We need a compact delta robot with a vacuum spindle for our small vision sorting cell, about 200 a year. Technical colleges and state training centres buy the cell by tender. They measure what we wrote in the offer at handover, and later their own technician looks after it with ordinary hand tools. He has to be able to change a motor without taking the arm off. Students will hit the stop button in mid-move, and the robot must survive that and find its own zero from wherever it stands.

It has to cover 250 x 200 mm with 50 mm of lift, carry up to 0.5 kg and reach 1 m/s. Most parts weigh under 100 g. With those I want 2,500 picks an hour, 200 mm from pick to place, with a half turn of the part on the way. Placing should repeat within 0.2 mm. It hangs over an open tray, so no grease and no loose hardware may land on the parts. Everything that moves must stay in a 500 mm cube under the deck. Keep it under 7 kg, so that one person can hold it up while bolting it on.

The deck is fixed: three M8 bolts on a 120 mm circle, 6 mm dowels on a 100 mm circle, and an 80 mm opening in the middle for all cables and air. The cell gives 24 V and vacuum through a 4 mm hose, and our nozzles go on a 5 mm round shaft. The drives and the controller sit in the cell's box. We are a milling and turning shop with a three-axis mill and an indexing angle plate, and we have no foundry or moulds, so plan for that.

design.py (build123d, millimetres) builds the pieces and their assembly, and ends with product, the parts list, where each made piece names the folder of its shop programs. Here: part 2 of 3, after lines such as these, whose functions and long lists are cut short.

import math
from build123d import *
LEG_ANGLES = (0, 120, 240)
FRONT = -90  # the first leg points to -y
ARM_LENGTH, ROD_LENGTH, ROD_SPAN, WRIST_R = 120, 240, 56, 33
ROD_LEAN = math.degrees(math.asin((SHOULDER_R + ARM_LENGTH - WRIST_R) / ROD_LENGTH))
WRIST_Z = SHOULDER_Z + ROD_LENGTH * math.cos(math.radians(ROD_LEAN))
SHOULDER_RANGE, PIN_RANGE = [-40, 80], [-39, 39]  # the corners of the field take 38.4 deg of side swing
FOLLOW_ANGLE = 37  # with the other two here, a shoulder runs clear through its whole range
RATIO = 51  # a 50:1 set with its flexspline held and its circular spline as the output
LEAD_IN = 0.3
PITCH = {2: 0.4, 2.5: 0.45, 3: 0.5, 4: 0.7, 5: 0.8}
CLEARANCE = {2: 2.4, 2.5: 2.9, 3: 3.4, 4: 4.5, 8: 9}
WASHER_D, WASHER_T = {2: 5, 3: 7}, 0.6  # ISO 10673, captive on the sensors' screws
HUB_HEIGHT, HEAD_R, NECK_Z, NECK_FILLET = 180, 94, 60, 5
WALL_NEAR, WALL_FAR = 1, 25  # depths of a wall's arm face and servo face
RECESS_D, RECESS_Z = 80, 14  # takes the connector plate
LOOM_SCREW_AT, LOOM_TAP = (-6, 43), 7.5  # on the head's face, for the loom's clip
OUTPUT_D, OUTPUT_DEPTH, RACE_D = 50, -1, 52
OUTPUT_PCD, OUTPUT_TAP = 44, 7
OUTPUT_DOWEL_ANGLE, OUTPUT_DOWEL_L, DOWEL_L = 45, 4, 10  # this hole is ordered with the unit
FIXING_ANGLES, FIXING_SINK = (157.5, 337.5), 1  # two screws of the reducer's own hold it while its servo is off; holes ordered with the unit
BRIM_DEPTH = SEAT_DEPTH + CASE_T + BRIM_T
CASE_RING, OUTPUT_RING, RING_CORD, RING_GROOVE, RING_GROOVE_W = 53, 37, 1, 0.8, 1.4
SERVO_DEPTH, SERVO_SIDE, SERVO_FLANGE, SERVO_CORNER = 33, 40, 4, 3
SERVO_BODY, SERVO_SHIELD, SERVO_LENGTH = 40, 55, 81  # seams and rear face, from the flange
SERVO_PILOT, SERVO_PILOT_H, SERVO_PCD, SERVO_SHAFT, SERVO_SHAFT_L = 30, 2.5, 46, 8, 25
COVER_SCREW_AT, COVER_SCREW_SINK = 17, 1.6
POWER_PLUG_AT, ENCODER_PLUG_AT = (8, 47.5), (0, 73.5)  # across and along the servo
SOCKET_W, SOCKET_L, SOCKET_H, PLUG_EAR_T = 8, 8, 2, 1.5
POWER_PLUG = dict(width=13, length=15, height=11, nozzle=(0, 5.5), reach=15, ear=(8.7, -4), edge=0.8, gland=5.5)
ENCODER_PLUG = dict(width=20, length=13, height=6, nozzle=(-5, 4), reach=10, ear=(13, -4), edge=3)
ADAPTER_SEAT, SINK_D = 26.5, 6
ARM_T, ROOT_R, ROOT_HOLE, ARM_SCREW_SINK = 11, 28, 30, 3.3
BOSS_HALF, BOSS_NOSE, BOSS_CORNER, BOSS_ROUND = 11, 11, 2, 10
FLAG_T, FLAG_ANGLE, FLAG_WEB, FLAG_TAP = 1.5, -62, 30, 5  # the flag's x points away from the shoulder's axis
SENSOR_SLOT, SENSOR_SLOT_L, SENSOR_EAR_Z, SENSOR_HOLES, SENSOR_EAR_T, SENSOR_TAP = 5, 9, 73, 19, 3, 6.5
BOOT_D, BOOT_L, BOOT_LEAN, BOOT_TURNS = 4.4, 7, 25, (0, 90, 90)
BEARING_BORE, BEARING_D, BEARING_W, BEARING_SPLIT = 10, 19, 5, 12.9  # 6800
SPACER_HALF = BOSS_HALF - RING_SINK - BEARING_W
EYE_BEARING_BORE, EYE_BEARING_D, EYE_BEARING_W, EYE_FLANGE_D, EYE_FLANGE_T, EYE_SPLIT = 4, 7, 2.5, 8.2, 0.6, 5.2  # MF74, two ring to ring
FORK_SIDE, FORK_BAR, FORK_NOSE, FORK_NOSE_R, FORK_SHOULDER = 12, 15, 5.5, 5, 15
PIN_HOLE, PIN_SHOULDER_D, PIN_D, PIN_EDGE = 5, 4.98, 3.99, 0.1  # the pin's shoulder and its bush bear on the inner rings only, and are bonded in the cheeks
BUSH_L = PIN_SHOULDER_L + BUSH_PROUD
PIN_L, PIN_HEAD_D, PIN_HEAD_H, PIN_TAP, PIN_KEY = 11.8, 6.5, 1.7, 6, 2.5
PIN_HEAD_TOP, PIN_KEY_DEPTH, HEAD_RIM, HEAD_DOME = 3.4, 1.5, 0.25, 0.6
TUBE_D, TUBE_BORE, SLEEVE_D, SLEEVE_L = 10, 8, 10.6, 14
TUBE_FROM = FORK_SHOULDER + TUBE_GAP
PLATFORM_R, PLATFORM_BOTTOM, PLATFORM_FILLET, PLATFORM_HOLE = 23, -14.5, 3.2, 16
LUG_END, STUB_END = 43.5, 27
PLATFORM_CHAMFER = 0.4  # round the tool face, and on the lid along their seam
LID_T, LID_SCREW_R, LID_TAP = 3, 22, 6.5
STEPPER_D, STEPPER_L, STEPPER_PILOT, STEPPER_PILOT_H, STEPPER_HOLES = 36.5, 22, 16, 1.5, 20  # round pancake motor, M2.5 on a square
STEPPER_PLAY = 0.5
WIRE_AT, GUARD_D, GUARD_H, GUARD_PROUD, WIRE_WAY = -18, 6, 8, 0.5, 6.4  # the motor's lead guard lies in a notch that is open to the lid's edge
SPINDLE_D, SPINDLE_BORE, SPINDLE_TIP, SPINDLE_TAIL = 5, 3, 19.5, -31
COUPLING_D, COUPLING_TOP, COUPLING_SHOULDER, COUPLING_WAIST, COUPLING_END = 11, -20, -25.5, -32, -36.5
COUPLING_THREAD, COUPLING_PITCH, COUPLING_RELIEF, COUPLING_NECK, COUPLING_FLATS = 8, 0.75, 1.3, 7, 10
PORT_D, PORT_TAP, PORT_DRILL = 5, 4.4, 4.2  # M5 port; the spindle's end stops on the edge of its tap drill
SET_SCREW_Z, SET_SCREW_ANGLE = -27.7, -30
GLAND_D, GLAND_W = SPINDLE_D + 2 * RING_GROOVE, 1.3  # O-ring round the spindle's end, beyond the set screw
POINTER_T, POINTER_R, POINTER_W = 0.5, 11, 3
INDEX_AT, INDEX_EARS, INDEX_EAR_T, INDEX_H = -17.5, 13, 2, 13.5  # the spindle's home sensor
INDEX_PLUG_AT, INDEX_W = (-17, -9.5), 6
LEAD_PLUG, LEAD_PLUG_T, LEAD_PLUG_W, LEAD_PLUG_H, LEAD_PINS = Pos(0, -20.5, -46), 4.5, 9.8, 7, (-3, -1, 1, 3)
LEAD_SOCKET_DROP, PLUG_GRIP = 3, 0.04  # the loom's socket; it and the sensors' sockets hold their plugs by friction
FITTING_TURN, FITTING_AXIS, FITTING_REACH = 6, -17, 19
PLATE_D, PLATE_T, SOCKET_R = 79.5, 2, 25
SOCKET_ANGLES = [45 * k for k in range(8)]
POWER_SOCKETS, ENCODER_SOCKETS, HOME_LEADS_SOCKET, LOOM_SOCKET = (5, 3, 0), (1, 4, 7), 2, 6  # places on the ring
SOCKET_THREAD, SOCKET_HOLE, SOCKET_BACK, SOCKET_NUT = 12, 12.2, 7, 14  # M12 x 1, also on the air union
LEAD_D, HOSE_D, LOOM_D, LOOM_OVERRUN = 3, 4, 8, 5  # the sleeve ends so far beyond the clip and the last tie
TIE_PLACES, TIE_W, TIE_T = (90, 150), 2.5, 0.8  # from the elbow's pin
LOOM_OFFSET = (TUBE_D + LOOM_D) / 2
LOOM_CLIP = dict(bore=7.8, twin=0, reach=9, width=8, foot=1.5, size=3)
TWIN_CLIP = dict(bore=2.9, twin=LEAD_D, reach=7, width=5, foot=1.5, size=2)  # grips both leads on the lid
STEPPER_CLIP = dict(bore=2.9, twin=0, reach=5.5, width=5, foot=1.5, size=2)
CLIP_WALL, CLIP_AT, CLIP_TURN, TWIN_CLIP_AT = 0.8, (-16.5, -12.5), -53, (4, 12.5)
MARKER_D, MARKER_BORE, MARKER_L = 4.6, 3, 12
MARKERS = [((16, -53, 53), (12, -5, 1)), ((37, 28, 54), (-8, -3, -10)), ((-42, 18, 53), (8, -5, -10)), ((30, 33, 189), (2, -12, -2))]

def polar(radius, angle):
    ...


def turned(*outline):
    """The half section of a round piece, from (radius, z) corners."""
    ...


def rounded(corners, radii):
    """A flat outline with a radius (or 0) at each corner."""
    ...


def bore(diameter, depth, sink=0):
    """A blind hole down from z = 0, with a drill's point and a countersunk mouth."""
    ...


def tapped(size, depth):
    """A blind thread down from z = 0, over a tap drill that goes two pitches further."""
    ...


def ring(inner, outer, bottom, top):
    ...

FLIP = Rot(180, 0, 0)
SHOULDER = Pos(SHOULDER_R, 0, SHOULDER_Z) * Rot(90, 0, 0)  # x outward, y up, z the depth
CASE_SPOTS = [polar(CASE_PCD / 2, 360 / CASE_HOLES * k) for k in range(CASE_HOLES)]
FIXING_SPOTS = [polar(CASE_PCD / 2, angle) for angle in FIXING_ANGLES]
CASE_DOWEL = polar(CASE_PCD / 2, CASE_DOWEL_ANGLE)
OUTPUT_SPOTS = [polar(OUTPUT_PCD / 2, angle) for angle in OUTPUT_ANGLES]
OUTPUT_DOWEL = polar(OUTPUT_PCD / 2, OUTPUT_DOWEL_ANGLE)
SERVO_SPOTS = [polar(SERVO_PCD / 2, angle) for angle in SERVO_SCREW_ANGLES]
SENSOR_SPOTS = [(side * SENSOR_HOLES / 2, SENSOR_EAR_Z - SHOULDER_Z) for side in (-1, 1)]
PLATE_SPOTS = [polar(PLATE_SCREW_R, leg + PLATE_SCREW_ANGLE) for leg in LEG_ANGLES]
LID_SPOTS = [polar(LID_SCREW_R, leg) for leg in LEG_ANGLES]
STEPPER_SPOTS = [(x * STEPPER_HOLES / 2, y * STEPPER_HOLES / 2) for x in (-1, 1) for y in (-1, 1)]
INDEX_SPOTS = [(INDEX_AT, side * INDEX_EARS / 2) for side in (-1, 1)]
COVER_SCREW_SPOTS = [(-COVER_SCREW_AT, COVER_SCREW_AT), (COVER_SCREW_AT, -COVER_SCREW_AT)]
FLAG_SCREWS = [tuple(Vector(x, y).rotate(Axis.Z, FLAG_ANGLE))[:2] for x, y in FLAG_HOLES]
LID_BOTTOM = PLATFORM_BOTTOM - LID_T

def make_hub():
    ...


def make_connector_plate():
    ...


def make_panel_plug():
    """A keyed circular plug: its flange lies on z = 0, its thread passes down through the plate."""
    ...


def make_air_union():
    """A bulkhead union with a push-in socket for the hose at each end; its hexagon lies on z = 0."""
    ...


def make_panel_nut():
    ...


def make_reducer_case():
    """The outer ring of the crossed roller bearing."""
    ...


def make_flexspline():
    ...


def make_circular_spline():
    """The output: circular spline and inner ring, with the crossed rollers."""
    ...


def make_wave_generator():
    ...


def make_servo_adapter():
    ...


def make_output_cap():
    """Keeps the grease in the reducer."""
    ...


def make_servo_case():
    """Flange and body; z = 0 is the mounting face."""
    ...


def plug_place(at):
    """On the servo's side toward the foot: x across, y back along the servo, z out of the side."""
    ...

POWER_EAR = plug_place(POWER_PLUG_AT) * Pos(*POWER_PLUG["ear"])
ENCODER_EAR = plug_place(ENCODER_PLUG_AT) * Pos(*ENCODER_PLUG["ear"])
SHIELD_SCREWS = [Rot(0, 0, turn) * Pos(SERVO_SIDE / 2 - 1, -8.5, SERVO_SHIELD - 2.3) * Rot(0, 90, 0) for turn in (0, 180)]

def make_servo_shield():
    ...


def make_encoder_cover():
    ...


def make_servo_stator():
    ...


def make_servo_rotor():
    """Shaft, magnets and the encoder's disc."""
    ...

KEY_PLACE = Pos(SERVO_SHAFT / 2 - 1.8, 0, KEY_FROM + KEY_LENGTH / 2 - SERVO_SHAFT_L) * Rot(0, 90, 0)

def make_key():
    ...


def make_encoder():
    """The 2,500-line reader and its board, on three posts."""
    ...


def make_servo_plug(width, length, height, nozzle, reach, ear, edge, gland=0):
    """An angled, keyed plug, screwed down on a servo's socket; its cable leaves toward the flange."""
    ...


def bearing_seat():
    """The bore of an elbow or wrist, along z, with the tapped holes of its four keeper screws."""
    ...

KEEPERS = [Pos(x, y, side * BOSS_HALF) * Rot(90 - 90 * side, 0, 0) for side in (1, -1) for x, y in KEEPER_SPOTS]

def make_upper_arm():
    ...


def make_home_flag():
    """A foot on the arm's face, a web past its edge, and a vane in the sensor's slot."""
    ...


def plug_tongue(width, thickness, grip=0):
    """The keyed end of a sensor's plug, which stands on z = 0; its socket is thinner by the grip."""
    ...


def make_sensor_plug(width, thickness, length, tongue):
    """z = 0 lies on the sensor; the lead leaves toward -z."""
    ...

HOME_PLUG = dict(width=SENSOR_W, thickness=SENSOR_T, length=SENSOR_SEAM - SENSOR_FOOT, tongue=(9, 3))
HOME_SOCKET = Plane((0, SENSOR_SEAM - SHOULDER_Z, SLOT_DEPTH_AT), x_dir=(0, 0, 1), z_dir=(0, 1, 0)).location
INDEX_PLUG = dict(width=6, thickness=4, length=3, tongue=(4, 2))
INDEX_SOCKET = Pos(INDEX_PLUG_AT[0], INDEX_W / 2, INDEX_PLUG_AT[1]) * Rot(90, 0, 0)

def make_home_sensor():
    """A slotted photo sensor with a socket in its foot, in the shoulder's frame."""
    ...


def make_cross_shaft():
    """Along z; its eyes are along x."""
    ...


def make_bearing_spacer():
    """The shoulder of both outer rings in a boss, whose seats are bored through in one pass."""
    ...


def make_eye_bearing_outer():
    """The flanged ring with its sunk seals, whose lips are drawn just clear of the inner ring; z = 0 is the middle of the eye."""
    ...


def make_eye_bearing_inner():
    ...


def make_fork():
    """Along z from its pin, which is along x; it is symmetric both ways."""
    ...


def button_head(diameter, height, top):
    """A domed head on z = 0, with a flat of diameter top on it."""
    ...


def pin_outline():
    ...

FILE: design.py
def make_fork_pin():
    """A stepped pin. Its screw clamps shoulder, both inner rings and bush together, so that no force passes through the balls or the cheeks; its head seats on the fork and centres the eye."""
    with BuildPart() as pin:
        revolve(button_head(PIN_HEAD_D, PIN_HEAD_H, PIN_HEAD_TOP), Axis.Z)
        revolve(turned((0, -PIN_L), *pin_outline(), (0, 0)), Axis.Z)
        with Locations(Pos(0, 0, -PIN_L) * FLIP):
            add(tapped(3, PIN_TAP), mode=Mode.SUBTRACT)
        with Locations((0, 0, PIN_HEAD_H)):
            add(bore(PIN_KEY, PIN_KEY_DEPTH + 0.5), mode=Mode.SUBTRACT)
        with BuildSketch(Plane.XY.offset(PIN_HEAD_H)):
            RegularPolygon(PIN_KEY / 2, 6, major_radius=False)
        extrude(amount=-PIN_KEY_DEPTH, mode=Mode.SUBTRACT)
    return pin.part


def make_pin_bush():
    """A sliding bush, alike at both ends, that carries the pin's end in the second cheek; z = 0 lies on the inner ring."""
    with BuildPart() as bush:
        with BuildSketch():
            Circle(PIN_SHOULDER_D / 2)
        extrude(amount=BUSH_L)
        chamfer(bush.edges().filter_by(GeomType.CIRCLE), PIN_EDGE)
        Hole(EYE_BEARING_BORE / 2)
    return bush.part


def make_loom_tie():
    """Round the rod at the origin and the loom beside it, on -x."""
    with BuildPart() as tie:
        for grow, mode in ((TIE_T, Mode.ADD), (0, Mode.SUBTRACT)):
            rod, loom = TUBE_D / 2 + grow, LOOM_CLIP["bore"] / 2 + grow
            lean = math.degrees(math.acos((loom - rod) / LOOM_OFFSET))
            (x0, y0), (x1, y1) = polar(rod, lean), polar(loom, lean)
            with BuildSketch():
                with BuildLine():
                    ThreePointArc((x0, -y0), (rod, 0), (x0, y0))
                    Line((x0, y0), (x1 - LOOM_OFFSET, y1))
                    ThreePointArc((x1 - LOOM_OFFSET, y1), (-LOOM_OFFSET - loom, 0), (x1 - LOOM_OFFSET, -y1))
                    Line((x1 - LOOM_OFFSET, -y1), (x0, -y0))
                make_face()
            extrude(amount=TIE_W / 2, both=True, mode=mode)
        with Locations((-LOOM_OFFSET - LOOM_D / 2 - 0.2, 0)):  # the head
            Box(3.5, 4, 4.5, align=(Align.MAX, Align.CENTER, Align.CENTER))
    return tie.part


# ---------------------------------------------------------------- Platform

def platform_outline(reach):
    with BuildSketch() as outline:
        Circle(PLATFORM_R)
        with PolarLocations(0, len(LEG_ANGLES)):
            Rectangle(reach, 2 * BOSS_HALF, align=(Align.MIN, Align.CENTER))
        fillet([v for v in outline.vertices() if abs(math.hypot(v.X, v.Y) - PLATFORM_R) < 0.01], PLATFORM_FILLET)
    return outline.sketch


def stepper_pocket():
    with BuildSketch() as pocket:
        Circle((STEPPER_D + STEPPER_PLAY) / 2)
        with Locations((0, WIRE_AT + 3)):
            SlotCenterToCenter(6, WIRE_WAY, rotation=90)
    return pocket.sketch


def lug_cutaway():
    """What is cut round a lug, seen along its bearings."""
    far, low, high = LUG_END + 5, PLATFORM_BOTTOM - 1, BOSS_HALF + 1
    return rounded([(STUB_END, low), (far, low), (far, high), (WRIST_R, high), (WRIST_R, BOSS_HALF), (LUG_END, BOSS_HALF), (LUG_END, -BOSS_HALF), (STUB_END, -BOSS_HALF)],
                   [0, 0, 0, 0, 0, BOSS_CORNER, BOSS_ROUND, 0])


WRIST = Pos(WRIST_R, 0, 0) * Rot(90, 0, 0)
STEPPER_ROOF = PLATFORM_BOTTOM + STEPPER_L + 0.5


def make_platform():
    with BuildPart() as platform:
        extrude(Pos(0, 0, PLATFORM_BOTTOM) * platform_outline(LUG_END), BOSS_HALF - PLATFORM_BOTTOM)
        chamfer(platform.faces().sort_by(Axis.Z)[-1].edges(), PLATFORM_CHAMFER)
        for leg in LEG_ANGLES:
            extrude(Rot(0, 0, leg) * (Plane.XZ * lug_cutaway()), BOSS_HALF + 1, both=True, mode=Mode.SUBTRACT)
        with Locations([Rot(0, 0, leg) * WRIST for leg in LEG_ANGLES]):
            add(bearing_seat(), mode=Mode.SUBTRACT)
        extrude(Pos(0, 0, PLATFORM_BOTTOM) * stepper_pocket(), STEPPER_ROOF - PLATFORM_BOTTOM, mode=Mode.SUBTRACT)
        Hole(PLATFORM_HOLE / 2)
        with Locations([Pos(x, y, PLATFORM_BOTTOM) * FLIP for x, y in LID_SPOTS]):
            add(tapped(3, LID_TAP), mode=Mode.SUBTRACT)
    return platform.part


def lid_outline():
    with BuildSketch() as outline:
        add(platform_outline(STUB_END))
        with Locations((0, WIRE_AT - WIRE_WAY)):
            SlotCenterToCenter(2 * WIRE_WAY, WIRE_WAY, rotation=90, mode=Mode.SUBTRACT)
    return outline.sketch


LID_THREADS = [*INDEX_SPOTS, CLIP_AT, TWIN_CLIP_AT]


def make_platform_lid():
    with BuildPart() as lid:
        with BuildSketch():
            add(lid_outline())
            for spots, diameter in ((LID_SPOTS, CLEARANCE[3]), (STEPPER_SPOTS, CLEARANCE[2.5]), (LID_THREADS, 2)):
                with Locations(spots):
                    Circle(diameter / 2, mode=Mode.SUBTRACT)
        extrude(amount=LID_T)
        chamfer(lid.faces().sort_by(Axis.Z)[-1].outer_wire().edges(), PLATFORM_CHAMFER)
        with Locations((0, 0, LID_T)):
            CounterSinkHole(STEPPER_PILOT / 2, STEPPER_PILOT / 2 + LEAD_IN, counter_sink_angle=90)
    return lid.part


def make_stepper_case():
    """z = 0 is the mounting face; the wires leave the end of the plastic guard."""
    with BuildPart() as case:
        add(ring(0, STEPPER_D, 0, STEPPER_L))
        add(ring(0, STEPPER_PILOT - 0.03, -STEPPER_PILOT_H, 0))
        with Locations((0, WIRE_AT)):
            add(ring(0, GUARD_D, -LID_T - GUARD_PROUD, GUARD_H))
        add(ring(0, SPINDLE_D + 0.06, -STEPPER_PILOT_H, STEPPER_L), mode=Mode.SUBTRACT)
        add(ring(0, 19.4, 4, STEPPER_L - 4), mode=Mode.SUBTRACT)
        with Locations([Pos(x, y, 0) * FLIP for x, y in STEPPER_SPOTS]):
            add(tapped(2.5, 4.5), mode=Mode.SUBTRACT)
    return case.part


def make_stepper_rotor():
    """The hollow spindle and its magnet, in the platform's frame."""
    radius = SPINDLE_D / 2 - 0.005
    low, high = PLATFORM_BOTTOM + 4.05, PLATFORM_BOTTOM + STEPPER_L - 4.05
    with BuildPart() as rotor:
        revolve(turned((SPINDLE_BORE / 2, SPINDLE_TAIL), (radius - 0.2, SPINDLE_TAIL), (radius, SPINDLE_TAIL + 0.2), (radius, low), (9.5, low), (9.5, high), (radius, high),
                       (radius, SPINDLE_TIP - 0.5), (radius - 0.5, SPINDLE_TIP), (SPINDLE_BORE / 2, SPINDLE_TIP)), Axis.Z)
    return rotor.part


SET_SCREW = Rot(0, 0, SET_SCREW_ANGLE) * Pos(SPINDLE_D / 2 + 3, 0, SET_SCREW_Z) * Rot(0, 90, 0)


def coupling_outline():
    body, neck, thread = COUPLING_D / 2, COUPLING_NECK / 2, COUPLING_THREAD / 2
    return [(neck - LEAD_IN, COUPLING_END), (neck, COUPLING_END + LEAD_IN), (neck, COUPLING_WAIST), (body - LEAD_IN, COUPLING_WAIST), (body, COUPLING_WAIST + LEAD_IN), (body, COUPLING_SHOULDER),
            (thread - 0.5, COUPLING_SHOULDER), (thread - 0.5, COUPLING_SHOULDER + COUPLING_RELIEF), (thread, COUPLING_SHOULDER + COUPLING_RELIEF), (thread, COUPLING_TOP - 0.5), (thread - 0.5, COUPLING_TOP)]


def make_coupling():
    with BuildPart() as coupling:
        revolve(turned(*coupling_outline(), (SPINDLE_D / 2, COUPLING_TOP), (SPINDLE_D / 2, SPINDLE_TAIL + GLAND_W), (GLAND_D / 2, SPINDLE_TAIL + GLAND_W),
                       (GLAND_D / 2, SPINDLE_TAIL), (PORT_DRILL / 2, SPINDLE_TAIL), (PORT_DRILL / 2, COUPLING_END + PORT_TAP),
                       (PORT_D / 2, COUPLING_END + PORT_TAP), (PORT_D / 2, COUPLING_END)), Axis.Z)
        with Locations(SET_SCREW):
            Cylinder(3 / 2, 8, mode=Mode.SUBTRACT)
    return coupling.part


RING_NUT_H = COUPLING_TOP - COUPLING_SHOULDER - POINTER_T


def make_ring_nut():
    with BuildPart() as nut:
        revolve(turned((COUPLING_THREAD / 2, 0), (COUPLING_D / 2 - LEAD_IN, 0), (COUPLING_D / 2, LEAD_IN), (COUPLING_D / 2, RING_NUT_H - LEAD_IN), (COUPLING_D / 2 - LEAD_IN, RING_NUT_H), (COUPLING_THREAD / 2, RING_NUT_H)), Axis.Z)
        with Locations([(0, side * (COUPLING_FLATS / 2 + 1), RING_NUT_H) for side in (-1, 1)]):
            Box(COUPLING_D, 2, RING_NUT_H, mode=Mode.SUBTRACT)
    return nut.part


def pointer_outline():
    with BuildSketch() as outline:
        Circle(COUPLING_D / 2)
        Rectangle(POINTER_W, POINTER_R, align=(Align.CENTER, Align.MIN))
        Circle(COUPLING_THREAD / 2 + 0.1, mode=Mode.SUBTRACT)
    return outline.sketch


def make_pointer():
    with BuildPart() as pointer:
        extrude(pointer_outline(), POINTER_T)
    return pointer.part


def make_index_sensor():
    """A slotted photo sensor that hangs from the lid, with a socket in its side; z = 0 is its mounting face."""
    with BuildPart() as sensor:
        with BuildSketch():
            with Locations((INDEX_AT, 0)):
                SlotCenterToCenter(INDEX_EARS, 4.4, rotation=90)
            with Locations(INDEX_SPOTS):
                Circle(CLEARANCE[2] / 2, mode=Mode.SUBTRACT)
        extrude(amount=-INDEX_EAR_T)
        with Locations((-COUPLING_D / 2 - 1.5, 0, 0)):
            Box(13, INDEX_W, INDEX_H, align=(Align.MAX, Align.CENTER, Align.MAX))
        with Locations((0, 0, COUPLING_SHOULDER - LID_BOTTOM + POINTER_T / 2)):
            Box(2 * POINTER_R + 4, INDEX_W, SENSOR_SLOT, mode=Mode.SUBTRACT)
        with Locations(INDEX_SOCKET):
            add(plug_tongue(*INDEX_PLUG["tongue"], PLUG_GRIP), mode=Mode.SUBTRACT)
    return sensor.part


def make_fitting_stem():
    """The turning part of the rotary elbow; z = 0 is the face under its M5 thread."""
    with BuildPart() as stem:
        with BuildSketch():
            RegularPolygon(7 / 2, 6, major_radius=False)
        extrude(amount=-6)
        revolve(turned((0, 0), (3.4, 0), (4.1, -0.6), (4.1, -5.4), (3.4, -6), (0, -6)), Axis.Z, mode=Mode.INTERSECT)
        revolve(turned((0, 3.2), (2.1, 3.2), (2.5, 2.8), (2.5, -12), (3, -12), (3, -13), (0, -13)), Axis.Z)
        Hole(2.5 / 2)
    return stem.part


def make_fitting_ring():
    with BuildPart() as race:
        revolve(turned((2.53, -6.4), (4.8, -6.4), (5.3, -6.9), (5.3, -9), (4, -9), (4, -11.95), (2.53, -11.95)), Axis.Z)
    return race.part


def make_fitting_body():
    with BuildPart() as body:
        revolve(turned((0, -9), (6, -9), (6, FITTING_AXIS + 0.5), (5.5, FITTING_AXIS), (0, FITTING_AXIS)), Axis.Z)
        with Locations((0, 0, FITTING_AXIS)):
            Sphere(4.6)
        with BuildSketch(Plane.YZ.offset(-1)):
            with Locations((0, FITTING_AXIS)):
                Circle(4.8)
        extrude(amount=FITTING_REACH - 2)
        revolve(turned((0, -9), (4, -9), (4, -11.95), (3.05, -11.95), (3.05, -13.05), (1.5, -13.05), (1.5, FITTING_AXIS - 1), (0, FITTING_AXIS - 1)), Axis.Z, mode=Mode.SUBTRACT)
        with Locations(BRANCH):
            add(ring(0, 3, 0, 5), mode=Mode.SUBTRACT)
            add(ring(0, 4, 5, 12), mode=Mode.SUBTRACT)  # 4 mm hose
            add(ring(0, 6, 12, FITTING_REACH), mode=Mode.SUBTRACT)
    return body.part


BRANCH = Pos(0, 0, FITTING_AXIS) * Rot(0, 90, 0)


def make_fitting_collar():
    with BuildPart() as collar:
        revolve(turned((2, 12), (3, 12), (3, FITTING_REACH - 2), (4.9, FITTING_REACH - 2), (4.9, FITTING_REACH - 0.4), (4.5, FITTING_REACH), (2.3, FITTING_REACH), (2, FITTING_REACH - 0.3)), Axis.Z)
    return collar.part


def make_p_clip(bore, twin, reach, width, foot, size):
    """A P-clip under z = 0, on a screw at the origin. Its cable, or two that lie twin apart, run along x."""
    with BuildPart() as clip:
        with BuildSketch():
            Circle(width / 2)
            Rectangle(width, reach, align=(Align.CENTER, Align.MAX))
            Circle(CLEARANCE[size] / 2, mode=Mode.SUBTRACT)
        extrude(amount=-foot)
        for across, mode in ((bore + 2 * CLIP_WALL, Mode.ADD), (bore, Mode.SUBTRACT)):
            with BuildSketch(Plane.YZ):
                with Locations((-reach, -bore / 2 - CLIP_WALL)):
                    SlotOverall(across + twin, across)
            extrude(amount=width / 2, both=True, mode=mode)
    return clip.part


def clip_loop(clip):
    """The middle of a P-clip's loop, with z along its cable."""
    return Pos(0, -clip["reach"], -clip["bore"] / 2 - CLIP_WALL) * Rot(0, 90, 0)


def make_lead_plug():
    """The stepper's four-way keyed plug."""
    with BuildPart() as plug:
        Box(LEAD_PLUG_T, LEAD_PLUG_W, LEAD_PLUG_H)
        with Locations((0, 0, 2.8)):
            Box(LEAD_PLUG_T, LEAD_PLUG_W + 1, 1.4)
        with Locations([(LEAD_PLUG_T / 2, y, -1) for y in LEAD_PINS]):
            Box(0.8, 1, 3, mode=Mode.SUBTRACT)
    return plug.part


def make_lead_socket():
    """The plug's other half, on the loom's stepper cable; in the plug's frame."""
    with BuildPart() as socket:
        with Locations((0, 0, -LEAD_SOCKET_DROP)):
            Box(LEAD_PLUG_T + 1.2, LEAD_PLUG_W + 1.2, LEAD_PLUG_H)
        Box(LEAD_PLUG_T - PLUG_GRIP, LEAD_PLUG_W, LEAD_PLUG_H, mode=Mode.SUBTRACT)
    return socket.part


# ---------------------------------------------------------------- Standard parts

def screw(head, size, length):
    """ISO 4762 "cap", ISO 7380 "button" or ISO 7045 "pan"; the shank points to -z."""
    radius, tip = size / 2, 0.12 * size
    with BuildPart() as part:
        revolve(turned((0, 0), (radius, 0), (radius, tip - length), (radius - tip, -length), (0, -length)), Axis.Z)
        if head == "cap":
            across, high, key = {2: 3.8, 2.5: 4.5, 3: 5.5, 4: 7}[size], size, {2: 1.5, 2.5: 2, 3: 2.5, 4: 3}[size]
            revolve(turned((0, 0), (across / 2, 0), (across / 2, 0.9 * high), (0.45 * across, high), (0, high)), Axis.Z)
        else:
            across, high, key = {"button": (1.9 * size, 0.55 * size, 2 if size == 3 else 1.5), "pan": (2 * size, 0.8 * size, 0)}[head]
            revolve(button_head(across, high, 0.5 * across), Axis.Z)
        with BuildSketch(Plane.XY.offset(high)):
            if key:
                RegularPolygon(key / 2, 6, major_radius=False)
            else:
                Rectangle(0.9 * size, 0.25 * size)
                Rectangle(0.25 * size, 0.9 * size)
        extrude(amount=-0.55 * high, mode=Mode.SUBTRACT)
    return part.part


def washer_screw(size, length):
    """ISO 10644: a socket screw with a captive plain washer, which lies on z = 0."""
    with BuildPart() as part:
        add(ring(0, WASHER_D[size], 0, WASHER_T))
        with Locations((0, 0, WASHER_T)):
            add(screw("cap", size, length))
    return part.part


def make_set_screw():
    with BuildPart() as part:
        revolve(turned((0, 0), (1.5, 0), (1.5, -2.64), (1.15, -3), (0, -3)), Axis.Z)
        with BuildSketch():
            RegularPolygon(1.5 / 2, 6, major_radius=False)
        extrude(amount=-1.2, mode=Mode.SUBTRACT)
    return part.part


def make_dowel():
    with BuildPart() as part:
        revolve(turned((0, 0), (1.2, 0), (1.5, 0.3), (1.5, DOWEL_L - 0.3), (1.2, DOWEL_L), (0, DOWEL_L)), Axis.Z)
    return part.part


def o_ring(inner):
    with BuildPart() as part:
        Torus((inner + RING_CORD) / 2, RING_CORD / 2)
    return part.part


def outer_ring(split, outside, width):
    """A ball bearing's outer ring with its shields or seals; a seal's lip is drawn just clear of the inner ring."""
    with BuildPart() as part:
        add(ring(split + 0.1, outside, 0, width))
        for z in (0, width - 0.3):
            add(ring(split + 0.1, (split + 2 * outside) / 3, z, z + 0.3), mode=Mode.SUBTRACT)
    return part.part


if __name__ == "__main__":
    BASE = Rot(0, 0, FRONT)
    legs = [BASE * Rot(0, 0, leg) for leg in LEG_ANGLES]
    shoulders = [leg * SHOULDER for leg in legs]
    servos = [shoulder * Pos(0, 0, SERVO_DEPTH) for shoulder in shoulders]
    elbows = [shoulder * Pos(ARM_LENGTH, 0, 0) for shoulder in shoulders]
    table = BASE * Pos(0, 0, WRIST_Z)
    wrists = [table * Rot(0, 0, leg) * WRIST for leg in LEG_ANGLES]
    bosses = elbows + wrists
    shafts = [boss * Rot(0, 0, ROD_LEAN) for boss in bosses]  # x along the pins, y along the rods
    eyes = [shaft * Pos(0, 0, side * ROD_SPAN / 2) for shaft in shafts for side in (1, -1)]
    forks = [eye * Rot(-90 if k < 6 else 90, 0, 0) for k, eye in enumerate(eyes)]
    bearings = [boss * side * Pos(0, 0, SPACER_HALF) for boss in bosses for side in (Pos(), FLIP)]
    eye_bearings = [eye * Rot(0, side * 90, 0) for eye in eyes for side in (1, -1)]
    sockets = [BASE * Pos(*polar(SOCKET_R, angle), RECESS_Z) for angle in SOCKET_ANGLES]
    markers = [Plane(start, z_dir=along).location for start, along in MARKERS]
    union = BASE * Pos(0, 0, RECESS_Z)
    home_plugs, index_plug = [shoulder * HOME_SOCKET for shoulder in shoulders], table * Pos(0, 0, LID_BOTTOM) * INDEX_SOCKET
    boots = [plug * Pos(0, 0, -HOME_PLUG["length"] - 1.5) * Rot(0, 0, turn) * Rot(0, 180 + BOOT_LEAN, 0) for plug, turn in zip(home_plugs, BOOT_TURNS)]
    clip, twin_clip = table * Pos(*CLIP_AT, LID_BOTTOM) * Rot(0, 0, CLIP_TURN), table * Pos(*TWIN_CLIP_AT, LID_BOTTOM) * Rot(0, 0, 180)
    loom_clip = BASE * Pos(*LOOM_SCREW_AT, HUB_HEIGHT) * Rot(0, 180, 0)
    ties = [eyes[1] * Pos(0, along, 0) * Rot(-90, 0, 0) for along in TIE_PLACES]
    fitting = table * Pos(0, 0, COUPLING_END) * Rot(0, 0, FITTING_TURN)

    arm, flag, sensor, adapter, cap = make_upper_arm(), make_home_flag(), make_home_sensor(), make_servo_adapter(), make_output_cap()
    case, flexspline, circular, wave = make_reducer_case(), make_flexspline(), make_circular_spline(), make_wave_generator()
    servo, shield, cover, stator, rotor, encoder, key = make_servo_case(), make_servo_shield(), make_encoder_cover(), make_servo_stator(), make_servo_rotor(), make_encoder(), make_key()
    front_inner, front_outer, rear_inner, rear_outer = ring(8, 11.5, 0, 6), outer_ring(11.5, 19, 6), ring(6, 8.2, 0, 5), outer_ring(8.2, 13, 5)
    power_plug, encoder_plug = make_servo_plug(**POWER_PLUG), make_servo_plug(**ENCODER_PLUG)
    shaft, spacer, fork, pin, bush, dowel = make_cross_shaft(), make_bearing_spacer(), make_fork(), make_fork_pin(), make_pin_bush(), make_dowel()
    tube, sleeve = ring(TUBE_BORE, TUBE_D, TUBE_FROM, ROD_LENGTH - TUBE_FROM), ring(TUBE_D, SLEEVE_D, FORK_SHOULDER, FORK_SHOULDER + SLEEVE_L)
    marker, boot, home_plug, tie = ring(MARKER_BORE, MARKER_D, 0, MARKER_L), ring(MARKER_BORE, BOOT_D, 0, BOOT_L), make_sensor_plug(**HOME_PLUG), make_loom_tie()
    inner, outer = ring(BEARING_BORE, BEARING_SPLIT, 0, BEARING_W), outer_ring(BEARING_SPLIT, BEARING_D, BEARING_W)
    eye_inner, eye_outer = make_eye_bearing_inner(), make_eye_bearing_outer()
    case_seal, output_seal, pilot_seal, panel_plug, panel_nut = o_ring(CASE_RING), o_ring(OUTPUT_RING), o_ring(SERVO_PILOT), make_panel_plug(), make_panel_nut()
    cap_m3x25, cap_m3x20, cap_m3x12, cap_m3x8, cap_m4x10, cap_m2x4 = screw("cap", 3, 25), screw("cap", 3, 20), screw("cap", 3, 12), screw("cap", 3, 8), screw("cap", 4, 10), screw("cap", 2, 4)
    button_m3x5, button_m3x6, button_m3x8, button_m25x6 = screw("button", 3, 5), screw("button", 3, 6), screw("button", 3, 8), screw("button", 2.5, 6)
    pan_m25x6, pan_m2x4, pan_m2x5 = screw("pan", 2.5, 6), screw("pan", 2, 4), screw("pan", 2, 5)
    washer_m3x8, washer_m2x5 = washer_screw(3, 8), washer_screw(2, 5)

    assembly = Compound(children=[
        BASE * make_hub(),  # Hub-1
        BASE * Pos(0, 0, RECESS_Z - PLATE_T) * make_connector_plate(),  # Connector plate-1
        *[sockets[n] * panel_plug for n in POWER_SOCKETS],  # Power connector
        *[sockets[n] * panel_plug for n in ENCODER_SOCKETS],  # Encoder connector
        sockets[HOME_LEADS_SOCKET] * panel_plug,  # Home connector-1
        sockets[LOOM_SOCKET] * panel_plug,  # Signal connector-1
        union * make_air_union(),  # Air union-1
        *[place * Pos(0, 0, -PLATE_T) * panel_nut for place in [*sockets, union]],  # Connector nut
        *[BASE * Pos(x, y, RECESS_Z - PLATE_T) * FLIP * button_m3x6 for x, y in PLATE_SPOTS],  # Plate screw
        *[place * case for place in shoulders],  # Reducer case
        *[place * flexspline for place in shoulders],  # Flexspline
        *[place * circular for place in shoulders],  # Circular spline
        *[place * Pos(*CASE_DOWEL, WALL_NEAR) * dowel for place in shoulders],  # Case dowel
        *[place * Pos(x, y, BRIM_DEPTH - FIXING_SINK) * cap_m3x20 for place in shoulders for x, y in FIXING_SPOTS],  # Case screw
        *[place * wave for place in shoulders],  # Wave generator
        *[place * Pos(0, 0, BRIM_DEPTH - RING_GROOVE / 2) * case_seal for place in shoulders],  # Case O-ring
        *[place * Pos(0, 0, OUTPUT_DEPTH + RING_GROOVE / 2) * output_seal for place in shoulders],  # Output O-ring
        *[place * adapter for place in shoulders],  # Servo adapter

        *[place * Pos(x, y, ADAPTER_SEAT) * cap_m3x25 for place in shoulders for x, y in CASE_SPOTS],  # Reducer screw
        *[place * Pos(0, 0, -RING_GROOVE / 2) * pilot_seal for place in servos],  # Pilot O-ring
        *[place * servo for place in servos],  # Servo case
        *[place * shield for place in servos],  # Servo end shield
        *[place * cover for place in servos],  # Encoder cover
        *[place * stator for place in servos],  # Servo stator
        *[place * rotor for place in servos],  # Servo rotor
        *[place * encoder for place in servos],  # Encoder board
        *[place * Pos(0, 0, 1) * front_inner for place in servos],  # Servo front bearing inner
        *[place * Pos(0, 0, 1) * front_outer for place in servos],  # Servo front bearing outer
        *[place * Pos(0, 0, 48) * rear_inner for place in servos],  # Servo rear bearing inner
        *[place * Pos(0, 0, 48) * rear_outer for place in servos],  # Servo rear bearing outer
        *[place * Pos(x, y, SERVO_LENGTH - COVER_SCREW_SINK) * pan_m25x6 for place in servos for x, y in COVER_SCREW_SPOTS],  # Encoder cover screw
        *[place * spot * pan_m2x4 for place in servos for spot in SHIELD_SCREWS],  # End shield screw
        *[place * KEY_PLACE * key for place in servos],  # Key
        *[place * Pos(0, 0, -SERVO_SHAFT_L - 2) * FLIP * cap_m3x8 for place in servos],  # Wave generator screw
        *[place * Pos(x, y, SERVO_FLANGE) * cap_m4x10 for place in servos for x, y in SERVO_SPOTS],  # Servo screw
        *[place * plug_place(POWER_PLUG_AT) * power_plug for place in servos],  # Power plug
        *[place * plug_place(ENCODER_PLUG_AT) * encoder_plug for place in servos],  # Encoder plug
        *[place * ear * Pos(0, 0, PLUG_EAR_T) * pan_m2x5 for place in servos for ear in (POWER_EAR, ENCODER_EAR)],  # Plug screw
        *[place * Pos(0, 0, OUTPUT_DEPTH) * FLIP * cap for place in shoulders],  # Output cap
        *[place * Pos(*OUTPUT_DOWEL, OUTPUT_DEPTH + OUTPUT_DOWEL_L - DOWEL_L) * dowel for place in shoulders],  # Arm dowel
        *[place * arm for place in shoulders],  # Upper arm
        *[place * Pos(x, y, ARM_SCREW_SINK - ARM_T) * FLIP * cap_m3x12 for place in shoulders for x, y in OUTPUT_SPOTS],  # Arm screw
        *[place * Rot(0, 0, FLAG_ANGLE) * flag for place in shoulders],  # Home flag
        *[place * Pos(x, y, -ARM_T - FLAG_T) * FLIP * pan_m2x5 for place in shoulders for x, y in FLAG_SCREWS],  # Flag screw
        *[place * sensor for place in shoulders],  # Home sensor
        *[place * Pos(x, y, WALL_NEAR - SENSOR_EAR_T) * FLIP * washer_m3x8 for place in shoulders for x, y in SENSOR_SPOTS],  # Sensor screw
        *[place * home_plug for place in home_plugs],  # Home plug
        *[place * boot for place in boots],  # Lead sleeve
        *[place * shaft for place in shafts],  # Cross shaft
        *[place * spacer for place in bosses],  # Bearing spacer
        *[place * inner for place in bearings],  # Shaft bearing inner
        *[place * outer for place in bearings],  # Shaft bearing outer
        *[place * spot * button_m3x5 for place in bosses for spot in KEEPERS],  # Keeper screw
        *[place * eye_inner for place in eye_bearings],  # Eye bearing inner
        *[place * eye_outer for place in eye_bearings],  # Eye bearing outer
        *[place * fork for place in forks],  # Fork
        *[place * Pos(FORK_SIDE / 2, 0, 0) * Rot(0, 90, 0) * pin for place in eyes],  # Fork pin
        *[place * Pos(-EYE_BEARING_W, 0, 0) * Rot(0, -90, 0) * bush for place in eyes],  # Pin bush
        *[place * Pos(-EYE_BEARING_W - BUSH_L, 0, 0) * Rot(0, -90, 0) * button_m3x5 for place in eyes],  # Pin screw
        *[place * tube for place in forks[:6]],  # Carbon tube
        *[place * sleeve for place in forks],  # Rod sleeve
        table * make_platform(),  # Platform-1
        table * Pos(0, 0, LID_BOTTOM) * make_platform_lid(),  # Platform lid-1
        *[table * Pos(x, y, LID_BOTTOM) * FLIP * cap_m3x8 for x, y in LID_SPOTS],  # Lid screw
        table * Pos(0, 0, PLATFORM_BOTTOM) * make_stepper_case(),  # Stepper case-1
        table * make_stepper_rotor(),  # Stepper spindle-1
        *[table * Pos(x, y, LID_BOTTOM) * FLIP * button_m25x6 for x, y in STEPPER_SPOTS],  # Stepper screw
        table * make_coupling(),  # Coupling-1
        table * Pos(0, 0, SPINDLE_TAIL + GLAND_W / 2) * o_ring(SPINDLE_D),  # Spindle O-ring-1
        table * SET_SCREW * make_set_screw(),  # Set screw-1
        table * Pos(0, 0, COUPLING_SHOULDER) * make_pointer(),  # Pointer-1
        table * Pos(0, 0, COUPLING_SHOULDER + POINTER_T) * make_ring_nut(),  # Ring nut-1
        table * Pos(0, 0, LID_BOTTOM) * make_index_sensor(),  # Index sensor-1
        *[table * Pos(x, y, LID_BOTTOM - INDEX_EAR_T) * FLIP * washer_m2x5 for x, y in INDEX_SPOTS],  # Index screw
        index_plug * make_sensor_plug(**INDEX_PLUG),  # Index plug-1
        fitting * make_fitting_stem(),  # Elbow stem-1
        fitting * make_fitting_ring(),  # Elbow bearing-1
        fitting * make_fitting_body(),  # Elbow body-1
        fitting * BRANCH * make_fitting_collar(),  # Elbow collar-1
        table * LEAD_PLUG * make_lead_plug(),  # Stepper plug-1
        table * LEAD_PLUG * make_lead_socket(),  # Stepper socket-1
        clip * make_p_clip(**STEPPER_CLIP),  # Cable clip-1
        twin_clip * make_p_clip(**TWIN_CLIP),  # Twin clip-1
        *[place * Pos(0, 0, -TWIN_CLIP["foot"]) * FLIP * cap_m2x4 for place in (clip, twin_clip)],  # Clip screw
        loom_clip * make_p_clip(**LOOM_CLIP),  # Loom clip-1
        loom_clip * Pos(0, 0, -LOOM_CLIP["foot"]) * FLIP * button_m3x8,  # Loom screw-1
        *[place * tie for place in ties],  # Loom tie
        *[place * marker for place in markers],  # Marker sleeve
    ])

    def point(place, *at):
        return [round(v, 3) for v in (place * Pos(*at)).position]

    def way(place, *along):
        return [round(v, 5) for v in (place * Pos(*along)).position - place.position]

    def each(name, count, k=0):
        """The k-th set of so many copies of a piece."""
        return [f"{name}-{k * count + n + 1}" for n in range(count)]

    def made(folder, material, finish, **more):
        return {"folder": folder, "material": material, "finish": finish, **more}

    def bought(name, finish, material, grams, **more):
        return {"bought": name, "finish": finish, "material": material, "grams": grams, **more}

    def thread(size, place, depth, male=False, pitch=None):
        return {"male": male, "d": size, "pitch": pitch or PITCH[size], "from": point(place, 0, 0, 0), "to": point(place, 0, 0, -depth)}

    def patched(iso, size, length, grams, finish="blackened steel", material="steel"):
        """A screw that its nylon patch locks."""
        head = {4762: "socket", 7380: "button socket", 7045: "cross recess pan"}[iso]
        threaded = min(length, 2 * size + 12)
        return bought(f"{head} screw M{size} x {length}, ISO {iso}, nylon patch", finish, material, grams, threads=[thread(size, Pos(0, 0, threaded - length), threaded, True)])

    RED, BLACK, STEEL, AL = "#b5281e anodised aluminium", "#1c1c1e paint", "steel", "aluminium 6061-T6"
    SERVO = "servo motor ACL40100, 40 mm frame, 24 V 100 W, 0.32 N m, 3000 rpm, with shaft seal and 2500-line encoder"
    REDUCER = "strain wave reducer, size 14, 50:1, hat type with sealed crossed roller bearing"
    STEPPER = "hollow-shaft pancake stepper motor, round, 36.5 x 22, 1.8 deg, 24 V 1 A, 0.12 N m holding"
    ELBOW = "rotary push-in elbow M5 for 4 mm hose"
    SHAFT_BEARING = "ball bearing 6800-2RS, 10 x 19 x 5, with contact seals"
    EYE_BEARING = "flanged ball bearing MF74-2RS, 4 x 7 x 2.5, with contact seals"
    panel_thread = [thread(SOCKET_THREAD, Pos(), RECESS_Z - 1, True, 1)]
    pieces = {
        "Hub": made("hub", AL, RED),
        "Connector plate": made("connector_plate", "aluminium 5052-H32", "#1c1c1e anodised aluminium"),
        "Servo adapter": made("servo_adapter", AL, "#1c1c1e anodised aluminium"),
        "Output cap": made("output_cap", AL, "aluminium"),
        "Upper arm": made("upper_arm", AL, RED),
        "Home flag": made("home_flag", "stainless steel 304", "stainless steel"),
        "Cross shaft": made("cross_shaft", "aluminium 7075-T6", RED),
        "Fork": made("fork", AL, RED),
        "Fork pin": made("fork_pin", "stainless steel 303", "stainless steel", threads=[thread(3, Pos(0, 0, -PIN_L) * FLIP, PIN_TAP)]),
        "Pin bush": made("pin_bush", "stainless steel 303", "stainless steel"),
        "Bearing spacer": made("bearing_spacer", AL, "aluminium"),
        "Platform": made("platform", AL, RED),
        "Platform lid": made("platform_lid", AL, RED),
        "Coupling": made("coupling", "brass C360", "brass", threads=[thread(COUPLING_THREAD, Pos(0, 0, COUPLING_TOP), 4.2, True, COUPLING_PITCH)]),
        "Ring nut": made("ring_nut", "brass C360", "brass", threads=[thread(COUPLING_THREAD, FLIP, RING_NUT_H, False, COUPLING_PITCH)]),
        "Pointer": made("pointer", "stainless spring steel 301", "stainless steel"),
        "Reducer case": bought(REDUCER, STEEL, "steel", 165),
        "Flexspline": bought(REDUCER, STEEL, "steel", 45),
        "Circular spline": bought(REDUCER, STEEL, "steel", 135, threads=[thread(3, Pos(x, y, OUTPUT_DEPTH) * FLIP, OUTPUT_TAP) for x, y in OUTPUT_SPOTS]),
        "Wave generator": bought(REDUCER, STEEL, "steel", 45),
        "Servo case": bought(SERVO, BLACK, "aluminium", 80),
        "Servo end shield": bought(SERVO, BLACK, "aluminium", 35, threads=[thread(2, POWER_EAR, 4.2), *[thread(2, spot, 5) for spot in SHIELD_SCREWS]]),
        "Encoder cover": bought(SERVO, BLACK, "aluminium", 35, threads=[thread(2, ENCODER_EAR, 4.2), *[thread(2.5, Pos(x, y, SERVO_LENGTH - COVER_SCREW_SINK), 7) for x, y in COVER_SCREW_SPOTS]]),
        "Servo stator": bought(SERVO, "copper", "steel", 170),
        "Servo rotor": bought(SERVO, STEEL, "steel", 95, threads=[thread(3, Pos(0, 0, -SERVO_SHAFT_L) * FLIP, 7)]),
        "Encoder board": bought(SERVO, "green plastic", "FR4", 10),
        "Servo front bearing inner": bought(SERVO, STEEL, "steel", 2),
        "Servo front bearing outer": bought(SERVO, STEEL, "steel", 5),
        "Servo rear bearing inner": bought(SERVO, STEEL, "steel", 1),
        "Servo rear bearing outer": bought(SERVO, STEEL, "steel", 2),
        "Encoder cover screw": patched(7045, 2.5, 6, 0.4, STEEL),
        "End shield screw": patched(7045, 2, 4, 0.2, STEEL),
        "Key": bought("parallel key 3 x 3 x 9", STEEL, "steel", 0.6),
        "Power plug": bought("servo power plug, angled, 4 poles, 20 A", "black plastic", "PA6", 8),
        "Encoder plug": bought("servo encoder plug, angled, 15 poles", "black plastic", "PA6", 7),
        "Power connector": bought("panel connector M12 L-coded, 4 poles, 63 V 16 A", "black plastic", "PA6", 8, threads=panel_thread),
        "Encoder connector": bought("panel connector M12 A-coded, 17 poles", "black plastic", "PA6", 8, threads=panel_thread),
        "Home connector": bought("panel connector M12 A-coded, 5 poles, 4 A", "black plastic", "PA6", 8, threads=panel_thread),  # the stepper driver's cable doesn't fit it
        "Signal connector": bought("panel connector M12 A-coded, 8 poles, 2 A", "black plastic", "PA6", 8, threads=panel_thread),
        "Air union": bought("bulkhead push-in union M12 x 1 for 4 mm hose", "nickel", "brass", 14, threads=panel_thread),
        "Connector nut": bought("panel nut M12 x 1", "nickel", "brass", 1.4, threads=[thread(SOCKET_THREAD, Pos(), 3, False, 1)]),
        "Home sensor": bought("slotted photo sensor, T type, 5 mm slot, 24 V NPN, with socket", "black plastic", "PC", 4),
        "Home plug": bought("keyed sensor plug, 4 poles, 2.54 mm pitch", "black plastic", "PA6", 0.6),
        "Index sensor": bought("miniature slotted photo sensor, 5 mm slot, 24 V NPN, with socket", "black plastic", "PC", 2),
        "Index plug": bought("keyed sensor plug, 3 poles, 1.25 mm pitch", "black plastic", "PA6", 0.1),
        "Stepper case": bought(STEPPER, BLACK, "steel", 72, threads=[thread(2.5, Pos(x, y, 0) * FLIP, 4.5) for x, y in STEPPER_SPOTS]),
        "Stepper spindle": bought(STEPPER, "stainless steel", "stainless steel", 29),
        "Stepper plug": bought("wire-to-wire plug, 4 poles, 2 mm pitch, 2 A", "white plastic", "PA6", 0.5),
        "Stepper socket": bought("wire-to-wire socket, 4 poles, 2 mm pitch, 2 A", "white plastic", "PA6", 0.5),
        "Elbow stem": bought(ELBOW, "nickel", "brass", 3, threads=[thread(5, FLIP, 3.2, True)]),
        "Elbow bearing": bought(ELBOW, "nickel", "brass", 2),
        "Elbow body": bought(ELBOW, "white plastic", "PBT", 2),
        "Elbow collar": bought(ELBOW, "#5b9bea plastic", "acetal", 0.3),
        "Shaft bearing inner": bought(SHAFT_BEARING, STEEL, "steel", 2),
        "Shaft bearing outer": bought(SHAFT_BEARING, STEEL, "steel", 3.5),
        "Eye bearing inner": bought(EYE_BEARING, STEEL, "steel", 0.15),
        "Eye bearing outer": bought(EYE_BEARING, STEEL, "steel", 0.3),
        "Carbon tube": bought(f"carbon fibre tube, roll-wrapped 10 x 8, faced to {ROD_LENGTH - 2 * TUBE_FROM:g}", "#232324 plastic", "carbon fibre", 9.2),
        "Rod sleeve": bought("adhesive-lined heat-shrink sleeve 10 x 14", "#19191a plastic", "polyolefin", 0.2),
        "Case O-ring": {"bought": f"ORING {CASE_RING}x{RING_CORD}"},
        "Output O-ring": {"bought": f"ORING {OUTPUT_RING}x{RING_CORD}"},
        "Spindle O-ring": {"bought": f"ORING {SPINDLE_D}x{RING_CORD}"},
        "Pilot O-ring": {"bought": f"ORING {SERVO_PILOT}x{RING_CORD}"},
        "Cable clip": bought("P-clip for a 3 mm cable", "black plastic", "PA6", 0.2),
        "Twin clip": bought("P-clip for two 3 mm cables", "black plastic", "PA6", 0.3),
        "Loom clip": bought("P-clip for an 8 mm loom", "black plastic", "PA6", 0.6),
        "Loom tie": bought("cable tie 2.5 x 100, trimmed", "black plastic", "PA6", 0.2),
        "Loom screw": patched(7380, 3, 8, 0.7),
        "Clip screw": patched(4762, 2, 4, 0.3),
        "Arm dowel": {"bought": f"ISO2338 3x{DOWEL_L}"},
        "Case dowel": {"bought": f"ISO2338 3x{DOWEL_L}"},
        "Case screw": patched(4762, 3, 20, 1.6),
        "Reducer screw": patched(4762, 3, 25, 1.9),
        "Servo screw": patched(4762, 4, 10, 2),
        "Arm screw": {"bought": "ISO4762 M3x12", "finish": "stainless steel"},
        "Wave generator screw": {"bought": "ISO4762 M3x8"},
        "Sensor screw": bought("socket screw M3 x 8 with captive washer, ISO 10644, nylon patch", "blackened steel", "steel", 0.9, threads=[thread(3, Pos(), 8 - WASHER_T, True)]),
        "Index screw": bought("socket screw M2 x 5 with captive washer, ISO 10644, nylon patch", "blackened steel", "steel", 0.3, threads=[thread(2, Pos(), 5 - WASHER_T, True)]),
        "Plug screw": patched(7045, 2, 5, 0.2, STEEL),
        "Lead sleeve": bought("cable marker sleeve 3 x 7", "#5b9bea plastic", "PVC", 0.1),
        "Marker sleeve": bought("cable marker sleeve 3 x 12", "white plastic", "PVC", 0.1),
        "Flag screw": {"bought": "ISO7045 M2x5"},
        "Keeper screw": {"bought": "ISO7380 M3x5", "finish": "stainless steel"},
        "Pin screw": {"bought": "ISO7380 M3x5", "finish": "stainless steel"},
        "Plate screw": patched(7380, 3, 6, 0.5, "stainless steel", "stainless steel"),
        "Lid screw": {"bought": "ISO4762 M3x8", "finish": "stainless steel"},
        "Stepper screw": {"bought": "ISO7380 M2.5x6", "finish": "stainless steel"},
        "Set screw": {"bought": "ISO4026 M3x3", "finish": "stainless steel"},
    }

    def one(k, *names):
        return [f"{name}-{k + 1}" for name in names]

    def boss_parts(b):
        return one(b, "Bearing spacer") + each("Shaft bearing outer", 2, b) + each("Keeper screw", 4, b)

    def shaft_parts(b):
        return one(b, "Cross shaft") + each("Shaft bearing inner", 2, b) + each("Eye bearing outer", 4, b)

    def fork_parts(e):
        return one(e, "Fork", "Fork pin", "Pin bush", "Pin screw", "Rod sleeve") + each("Eye bearing inner", 2, e)

    bodies = {"base": ["Hub-1"]}
    joints, loops, couples, drives, joins = [], [], [], [], []
    for k in range(3):
        n = k + 1
        bodies[f"rotor {n}"] = one(k, "Servo rotor", "Servo front bearing inner", "Servo rear bearing inner", "Key", "Wave generator", "Wave generator screw")
        bodies[f"arm {n}"] = one(k, "Upper arm", "Circular spline", "Output cap", "Output O-ring", "Arm dowel", "Home flag") + each("Arm screw", 8, k) + each("Flag screw", 2, k) + boss_parts(k)
        bodies[f"elbow shaft {n}"], bodies[f"wrist shaft {n}"] = shaft_parts(k), shaft_parts(k + 3)
        axis, pin_axis = way(shoulders[k], 0, 0, 1), way(shafts[k], 1, 0, 0)
        # As on every delta, the controller limits the platform's place (FIELD, COLUMN_D) and not only each shoulder. A rod meets its boss at a side swing
        # of 42 deg with the elbow square, but of 34 with it opened to the keeper and of 35 to 28 as it folds; the limits allow wide swings only near the square.
        # All three shoulders are homed together, slowly toward the foot, each until its flag trips, which keeps the same margin. The zero is the encoder's
        # next index pulse, so a sensor only picks the motor's turn (4.5 mm at the vane). An arm that starts with its flag in the beam backs out first.
        # The cross shafts have no stops of their own, and turn only as far as the linkage takes them
        joints += [{"name": f"shoulder {n}", "type": "hinge", "on": "base", "moves": f"arm {n}", "at": point(shoulders[k], 0, 0, 0), "axis": axis, "range": SHOULDER_RANGE,
                    "after": {f"shoulder {other}": FOLLOW_ANGLE for other in (1, 2, 3) if other != n}},
                   {"name": f"servo {n}", "type": "hinge", "on": "base", "moves": f"rotor {n}", "at": point(servos[k], 0, 0, 0), "axis": axis},
                   {"name": f"elbow {n}", "type": "hinge", "on": f"arm {n}", "moves": f"elbow shaft {n}", "at": point(elbows[k], 0, 0, 0), "axis": axis}]
        for r, side in ((2 * k, "a"), (2 * k + 1, "b")):
            bodies[f"rod {n}{side}"] = one(r, "Carbon tube") + fork_parts(r) + fork_parts(r + 6)
            joints.append({"name": f"elbow pin {n}{side}", "type": "hinge", "on": f"elbow shaft {n}", "moves": f"rod {n}{side}", "at": point(eyes[r], 0, 0, 0), "axis": pin_axis, "range": PIN_RANGE})
            joins += [[f"{piece}-{e + 1}", f"Carbon tube-{r + 1}", "glue"] for e in (r, r + 6) for piece in ("Fork", "Rod sleeve")]
        joints.append({"name": f"wrist pin {n}", "type": "hinge", "on": f"rod {n}a", "moves": f"wrist shaft {n}", "at": point(eyes[2 * k + 6], 0, 0, 0), "axis": pin_axis, "range": PIN_RANGE})
        loops.append({"between": [f"rod {n}b", f"wrist shaft {n}"], "at": point(eyes[2 * k + 7], 0, 0, 0), "axis": pin_axis})
        if k:
            loops += [{"between": [f"wrist shaft {n}", "platform"], "at": point(bearings[b], 0, 0, BEARING_W / 2), "axis": axis} for b in (2 * k + 6, 2 * k + 7)]
        else:
            joints.append({"name": "wrist", "type": "hinge", "on": "wrist shaft 1", "moves": "platform", "at": point(wrists[k], 0, 0, 0), "axis": axis})
        joins += [[f"Case dowel-{n}", "Hub-1", "press"], [f"Home plug-{n}", f"Home sensor-{n}", "press"]]
        couples.append({"follows": f"servo {n}", "drive": f"shoulder {n}", "ratio": RATIO, "between": one(k, "Wave generator", "Circular spline"), "unit": True})
        drives.append({"joint": f"shoulder {n}", "by": one(k, "Servo stator", "Servo rotor"), "rated": 5.4, "peak": 18, "speed": 350})  # the reducer's ratings
    for b, boss in enumerate(each("Upper arm", 3) + 3 * ["Platform-1"]):  # retaining compound
        joins += [[copy, boss, "glue"] for copy in one(b, "Bearing spacer") + each("Shaft bearing outer", 2, b)]
        joins += [[copy, f"Cross shaft-{b + 1}", "glue"] for copy in each("Shaft bearing inner", 2, b) + each("Eye bearing outer", 4, b)]
    joins += [[copy, f"Fork-{e + 1}", "glue"] for e in range(len(eyes)) for copy in one(e, "Fork pin", "Pin bush")]  # medium-strength retaining compound, which can be undone
    joins += [["Index plug-1", "Index sensor-1", "press"], ["Stepper plug-1", "Stepper socket-1", "press"], *[[copy, "Carbon tube-2", "tie"] for copy in each("Loom tie", 2)]]
    bodies["rod 1b"] += each("Loom tie", 2)
    # The hose keeps the elbow's body from turning with the spindle, and the stepper's plug hangs on its wires; both are listed with the platform
    bodies["platform"] = [*one(0, "Platform", "Platform lid", "Stepper case", "Index sensor", "Index plug", "Elbow bearing", "Elbow body", "Elbow collar", "Stepper plug", "Stepper socket", "Cable clip", "Twin clip"),
                          *each("Lid screw", 3), *each("Stepper screw", 4), *each("Index screw", 2), *each("Clip screw", 2), *boss_parts(3), *boss_parts(4), *boss_parts(5)]
    bodies["spindle"] = one(0, "Stepper spindle", "Coupling", "Spindle O-ring", "Set screw", "Pointer", "Ring nut", "Elbow stem")
    joints.append({"name": "spindle", "type": "hinge", "on": "platform", "moves": "spindle", "at": point(table, 0, 0, 0), "axis": [0, 0, 1]})
    # The stepper runs open loop, so each load has its own ramps, which also hold for a stop, and takes half of the pull-out torque at most.
    # Turning, the elbow's seal, and a grip 5 mm off centre at the platform's acceleration:
    #   LIGHT_LOAD, 27 times the spindle's own inertia, half a turn in 0.25 s: 0.008 + 0.006 + 0.008 = 0.022 N m
    #   FULL_LOAD, half a turn in 0.46 s: 0.016 + 0.006 + 0.013 = 0.035 N m; its ramps are rounded over one period of its 24 Hz ring, which the seal damps
    # The pointer passes the index sensor on each way back; if it is a step out, the cell rejects the part and homes the spindle again.
    drives.append({"joint": "spindle", "by": ["Stepper case-1", "Stepper spindle-1"], "rated": 0.07, "peak": 0.09, "speed": 1800})  # the motor's pull-out torque at 300 rpm and at a crawl

    def put(copies, place, along, travel):
        return {"put": copies, "from": way(place, *along), "travel": travel}

    UP, DOWN = (0, 0, 1), (0, 0, -1)

    def boss_steps(b):
        """The spacer, which cures at its depth on a stepped mandrel; a bearing against it and its keepers, the cross shaft, the other bearing and its keepers, and the bearings of the eyes."""
        def side(s, along):
            return [put(one(2 * b + s, "Shaft bearing inner", "Shaft bearing outer"), bosses[b], along, 30), put(each("Keeper screw", 2, 2 * b + s), bosses[b], along, 8)]
        return [put(one(b, "Bearing spacer"), bosses[b], DOWN, 20), *side(0, UP), put(one(b, "Cross shaft"), bosses[b], DOWN, 50), *side(1, DOWN),
                *[put(one(e, "Eye bearing inner", "Eye bearing outer"), eye_bearings[e], UP, 5) for e in range(4 * b, 4 * b + 4)]]

    def pin_steps(ends):
        """The compound goes on the pin's shoulder and the bush's outside only, so that the cheeks wipe it away from the bearings; the pin is held home while its screw is tightened."""
        steps = [put([f"Fork pin-{e + 1}" for e in ends], eyes[ends[0]], (1, 0, 0), 15)]
        for piece in ("Pin bush", "Pin screw"):
            steps += [{"put": one(e, piece), "path": [way(eyes[e], -8, 0, 0), way(eyes[e], 0, -60, 0)]} if e < 6 else put(one(e, piece), eyes[e], (-1, 0, 0), 8) for e in ends]
        return steps

    # Each connector comes with its cable or leads, wired on the bench; their plugs are fed out through the hub's windows and bore.
    connectors = each("Power connector", 3) + each("Encoder connector", 3) + one(0, "Home connector", "Signal connector", "Air union")
    # Screws that bear on metal: M3 socket screws take 1.2 N m, the keepers and pin screws 0.4; on an arm, rod, platform or rotor they, and the ring nut, go in with medium threadlocker.
    # The sensors' screws go in dry, since threadlocker cracks polycarbonate; their nylon patch locks them. Over its drag the M3 take 0.2 N m and the M2 0.05: 13 and 11 MPa under the washers.
    # Screws on the nylon clips and plugs: M3 0.15 N m, M2 0.05.
    # These, and all screws on the hub and the servos, have a nylon patch too, and take their torque over its drag.
    order = [{"put": ["Hub-1"]},
             {"group": "connectors", "steps": [{"put": ["Connector plate-1"]}, put(connectors, BASE, UP, 16), put(each("Connector nut", len(connectors)), BASE, DOWN, 14)]},
             put(["@connectors"], BASE, DOWN, 30), put(each("Plate screw", 3), BASE, DOWN, 20)]
    # The arms go on before the servos, which cover their screws.
    for k, place in enumerate(shoulders):
        order += [put(one(k, "Case dowel"), place, UP, 30), put(one(k, "Reducer case", "Flexspline", "Circular spline"), place, UP, 30), put(each("Case screw", 2, k), place, UP, 26),
                  put(one(k, "Output O-ring"), place, DOWN, 3), put(one(k, "Arm dowel"), place, DOWN, 6), put(one(k, "Output cap"), place, DOWN, 8),
                  {"group": f"arm {k + 1}", "steps": [{"put": one(k, "Upper arm")}, *boss_steps(k), put(one(k, "Home flag"), place, DOWN, 10), put(each("Flag screw", 2, k), place, DOWN, 8)]},
                  put([f"@arm {k + 1}"], place, DOWN, 10), put(each("Arm screw", 8, k), place, DOWN, 16),
                  put(one(k, "Home sensor"), place, DOWN, 10), put(each("Sensor screw", 2, k), place, DOWN, 12), put(one(k, "Home plug"), home_plugs[k], DOWN, 5)]
    for k, place in enumerate(shoulders):
        motor = one(k, "Servo case", "Servo end shield", "Encoder cover", "Servo stator", "Servo rotor", "Encoder board", "Servo front bearing inner", "Servo front bearing outer", "Servo rear bearing inner", "Servo rear bearing outer")
        order += [{"group": f"servo {k + 1}", "steps": [
                      {"put": motor}, put(each("Encoder cover screw", 2, k), place, UP, 8), put(one(2 * k, "End shield screw"), place, (1, 0, 0), 6), put(one(2 * k + 1, "End shield screw"), place, (-1, 0, 0), 6),
                      put(one(k, "Key"), place, (1, 0, 0), 5), put(one(k, "Pilot O-ring"), place, DOWN, 30), put(one(k, "Servo adapter"), place, DOWN, 30), put(each("Servo screw", 2, k), place, UP, 90),
                      put(one(k, "Wave generator"), place, DOWN, 14), put(one(k, "Wave generator screw"), place, DOWN, 16)]},
                  put(one(k, "Case O-ring"), place, UP, 5), put([f"@servo {k + 1}"], place, UP, 30), put(each("Reducer screw", 8, k), place, UP, 32),
                  put(one(k, "Power plug", "Encoder plug"), place, (0, -1, 0), 5), put(each("Plug screw", 2, k), place, (0, -1, 0), 12)]
    # The rods cure on one jig, a flat bar with two 5 mm pins 240 apart through the forks' holes: it sets the length and lays both pins parallel.
    for r in range(6):
        order.append({"group": f"rod {r + 1}", "steps": [{"put": one(r, "Carbon tube")}, *[put(one(e, piece), forks[e], DOWN, 16) for e in (r, r + 6) for piece in ("Rod sleeve", "Fork")]]})
    order += [{"group": "coupling", "steps": [{"put": ["Coupling-1"]}, put(["Pointer-1"], table, UP, 8), put(["Ring nut-1"], table, UP, 8), put(["Spindle O-ring-1"], table, UP, 14)]},
              {"group": "spindle", "steps": [{"put": ["Platform lid-1"]}, put(one(0, "Stepper case", "Stepper spindle"), table, UP, 20), put(each("Stepper screw", 4), table, DOWN, 8),
                                             put(["@coupling"], table, DOWN, 14), put(["Set screw-1"], table * SET_SCREW, UP, 5), put(["Index sensor-1"], table, DOWN, 5), put(each("Index screw", 2), table, DOWN, 14),
                                             put(one(0, "Elbow stem", "Elbow bearing", "Elbow body", "Elbow collar"), table, DOWN, 6)]},
              {"group": "platform", "steps": [{"put": ["Platform-1"]}, *boss_steps(3), *boss_steps(4), *boss_steps(5), put(["@spindle"], table, DOWN, 40), put(each("Lid screw", 3), table, DOWN, 10)]},
              put(["@rod 1"], elbows[0], UP, 14), put(["@rod 2"], elbows[0], DOWN, 14), *pin_steps([0, 1]), put(["@platform"], shafts[3], (0, 1, 0), 14), *pin_steps([6, 7])]
    for k in (1, 2):
        order += [put([f"@rod {2 * k + 1}"], elbows[k], UP, 14), put([f"@rod {2 * k + 2}"], elbows[k], DOWN, 14), *pin_steps([2 * k, 2 * k + 1, 2 * k + 6, 2 * k + 7])]
    order += [put(["Stepper plug-1"], table, DOWN, 5), *[put(one(k, "Marker sleeve"), place, UP, 3) for k, place in enumerate(markers)],
              *[put(one(k, "Lead sleeve"), place, UP, 1) for k, place in enumerate(boots)]]
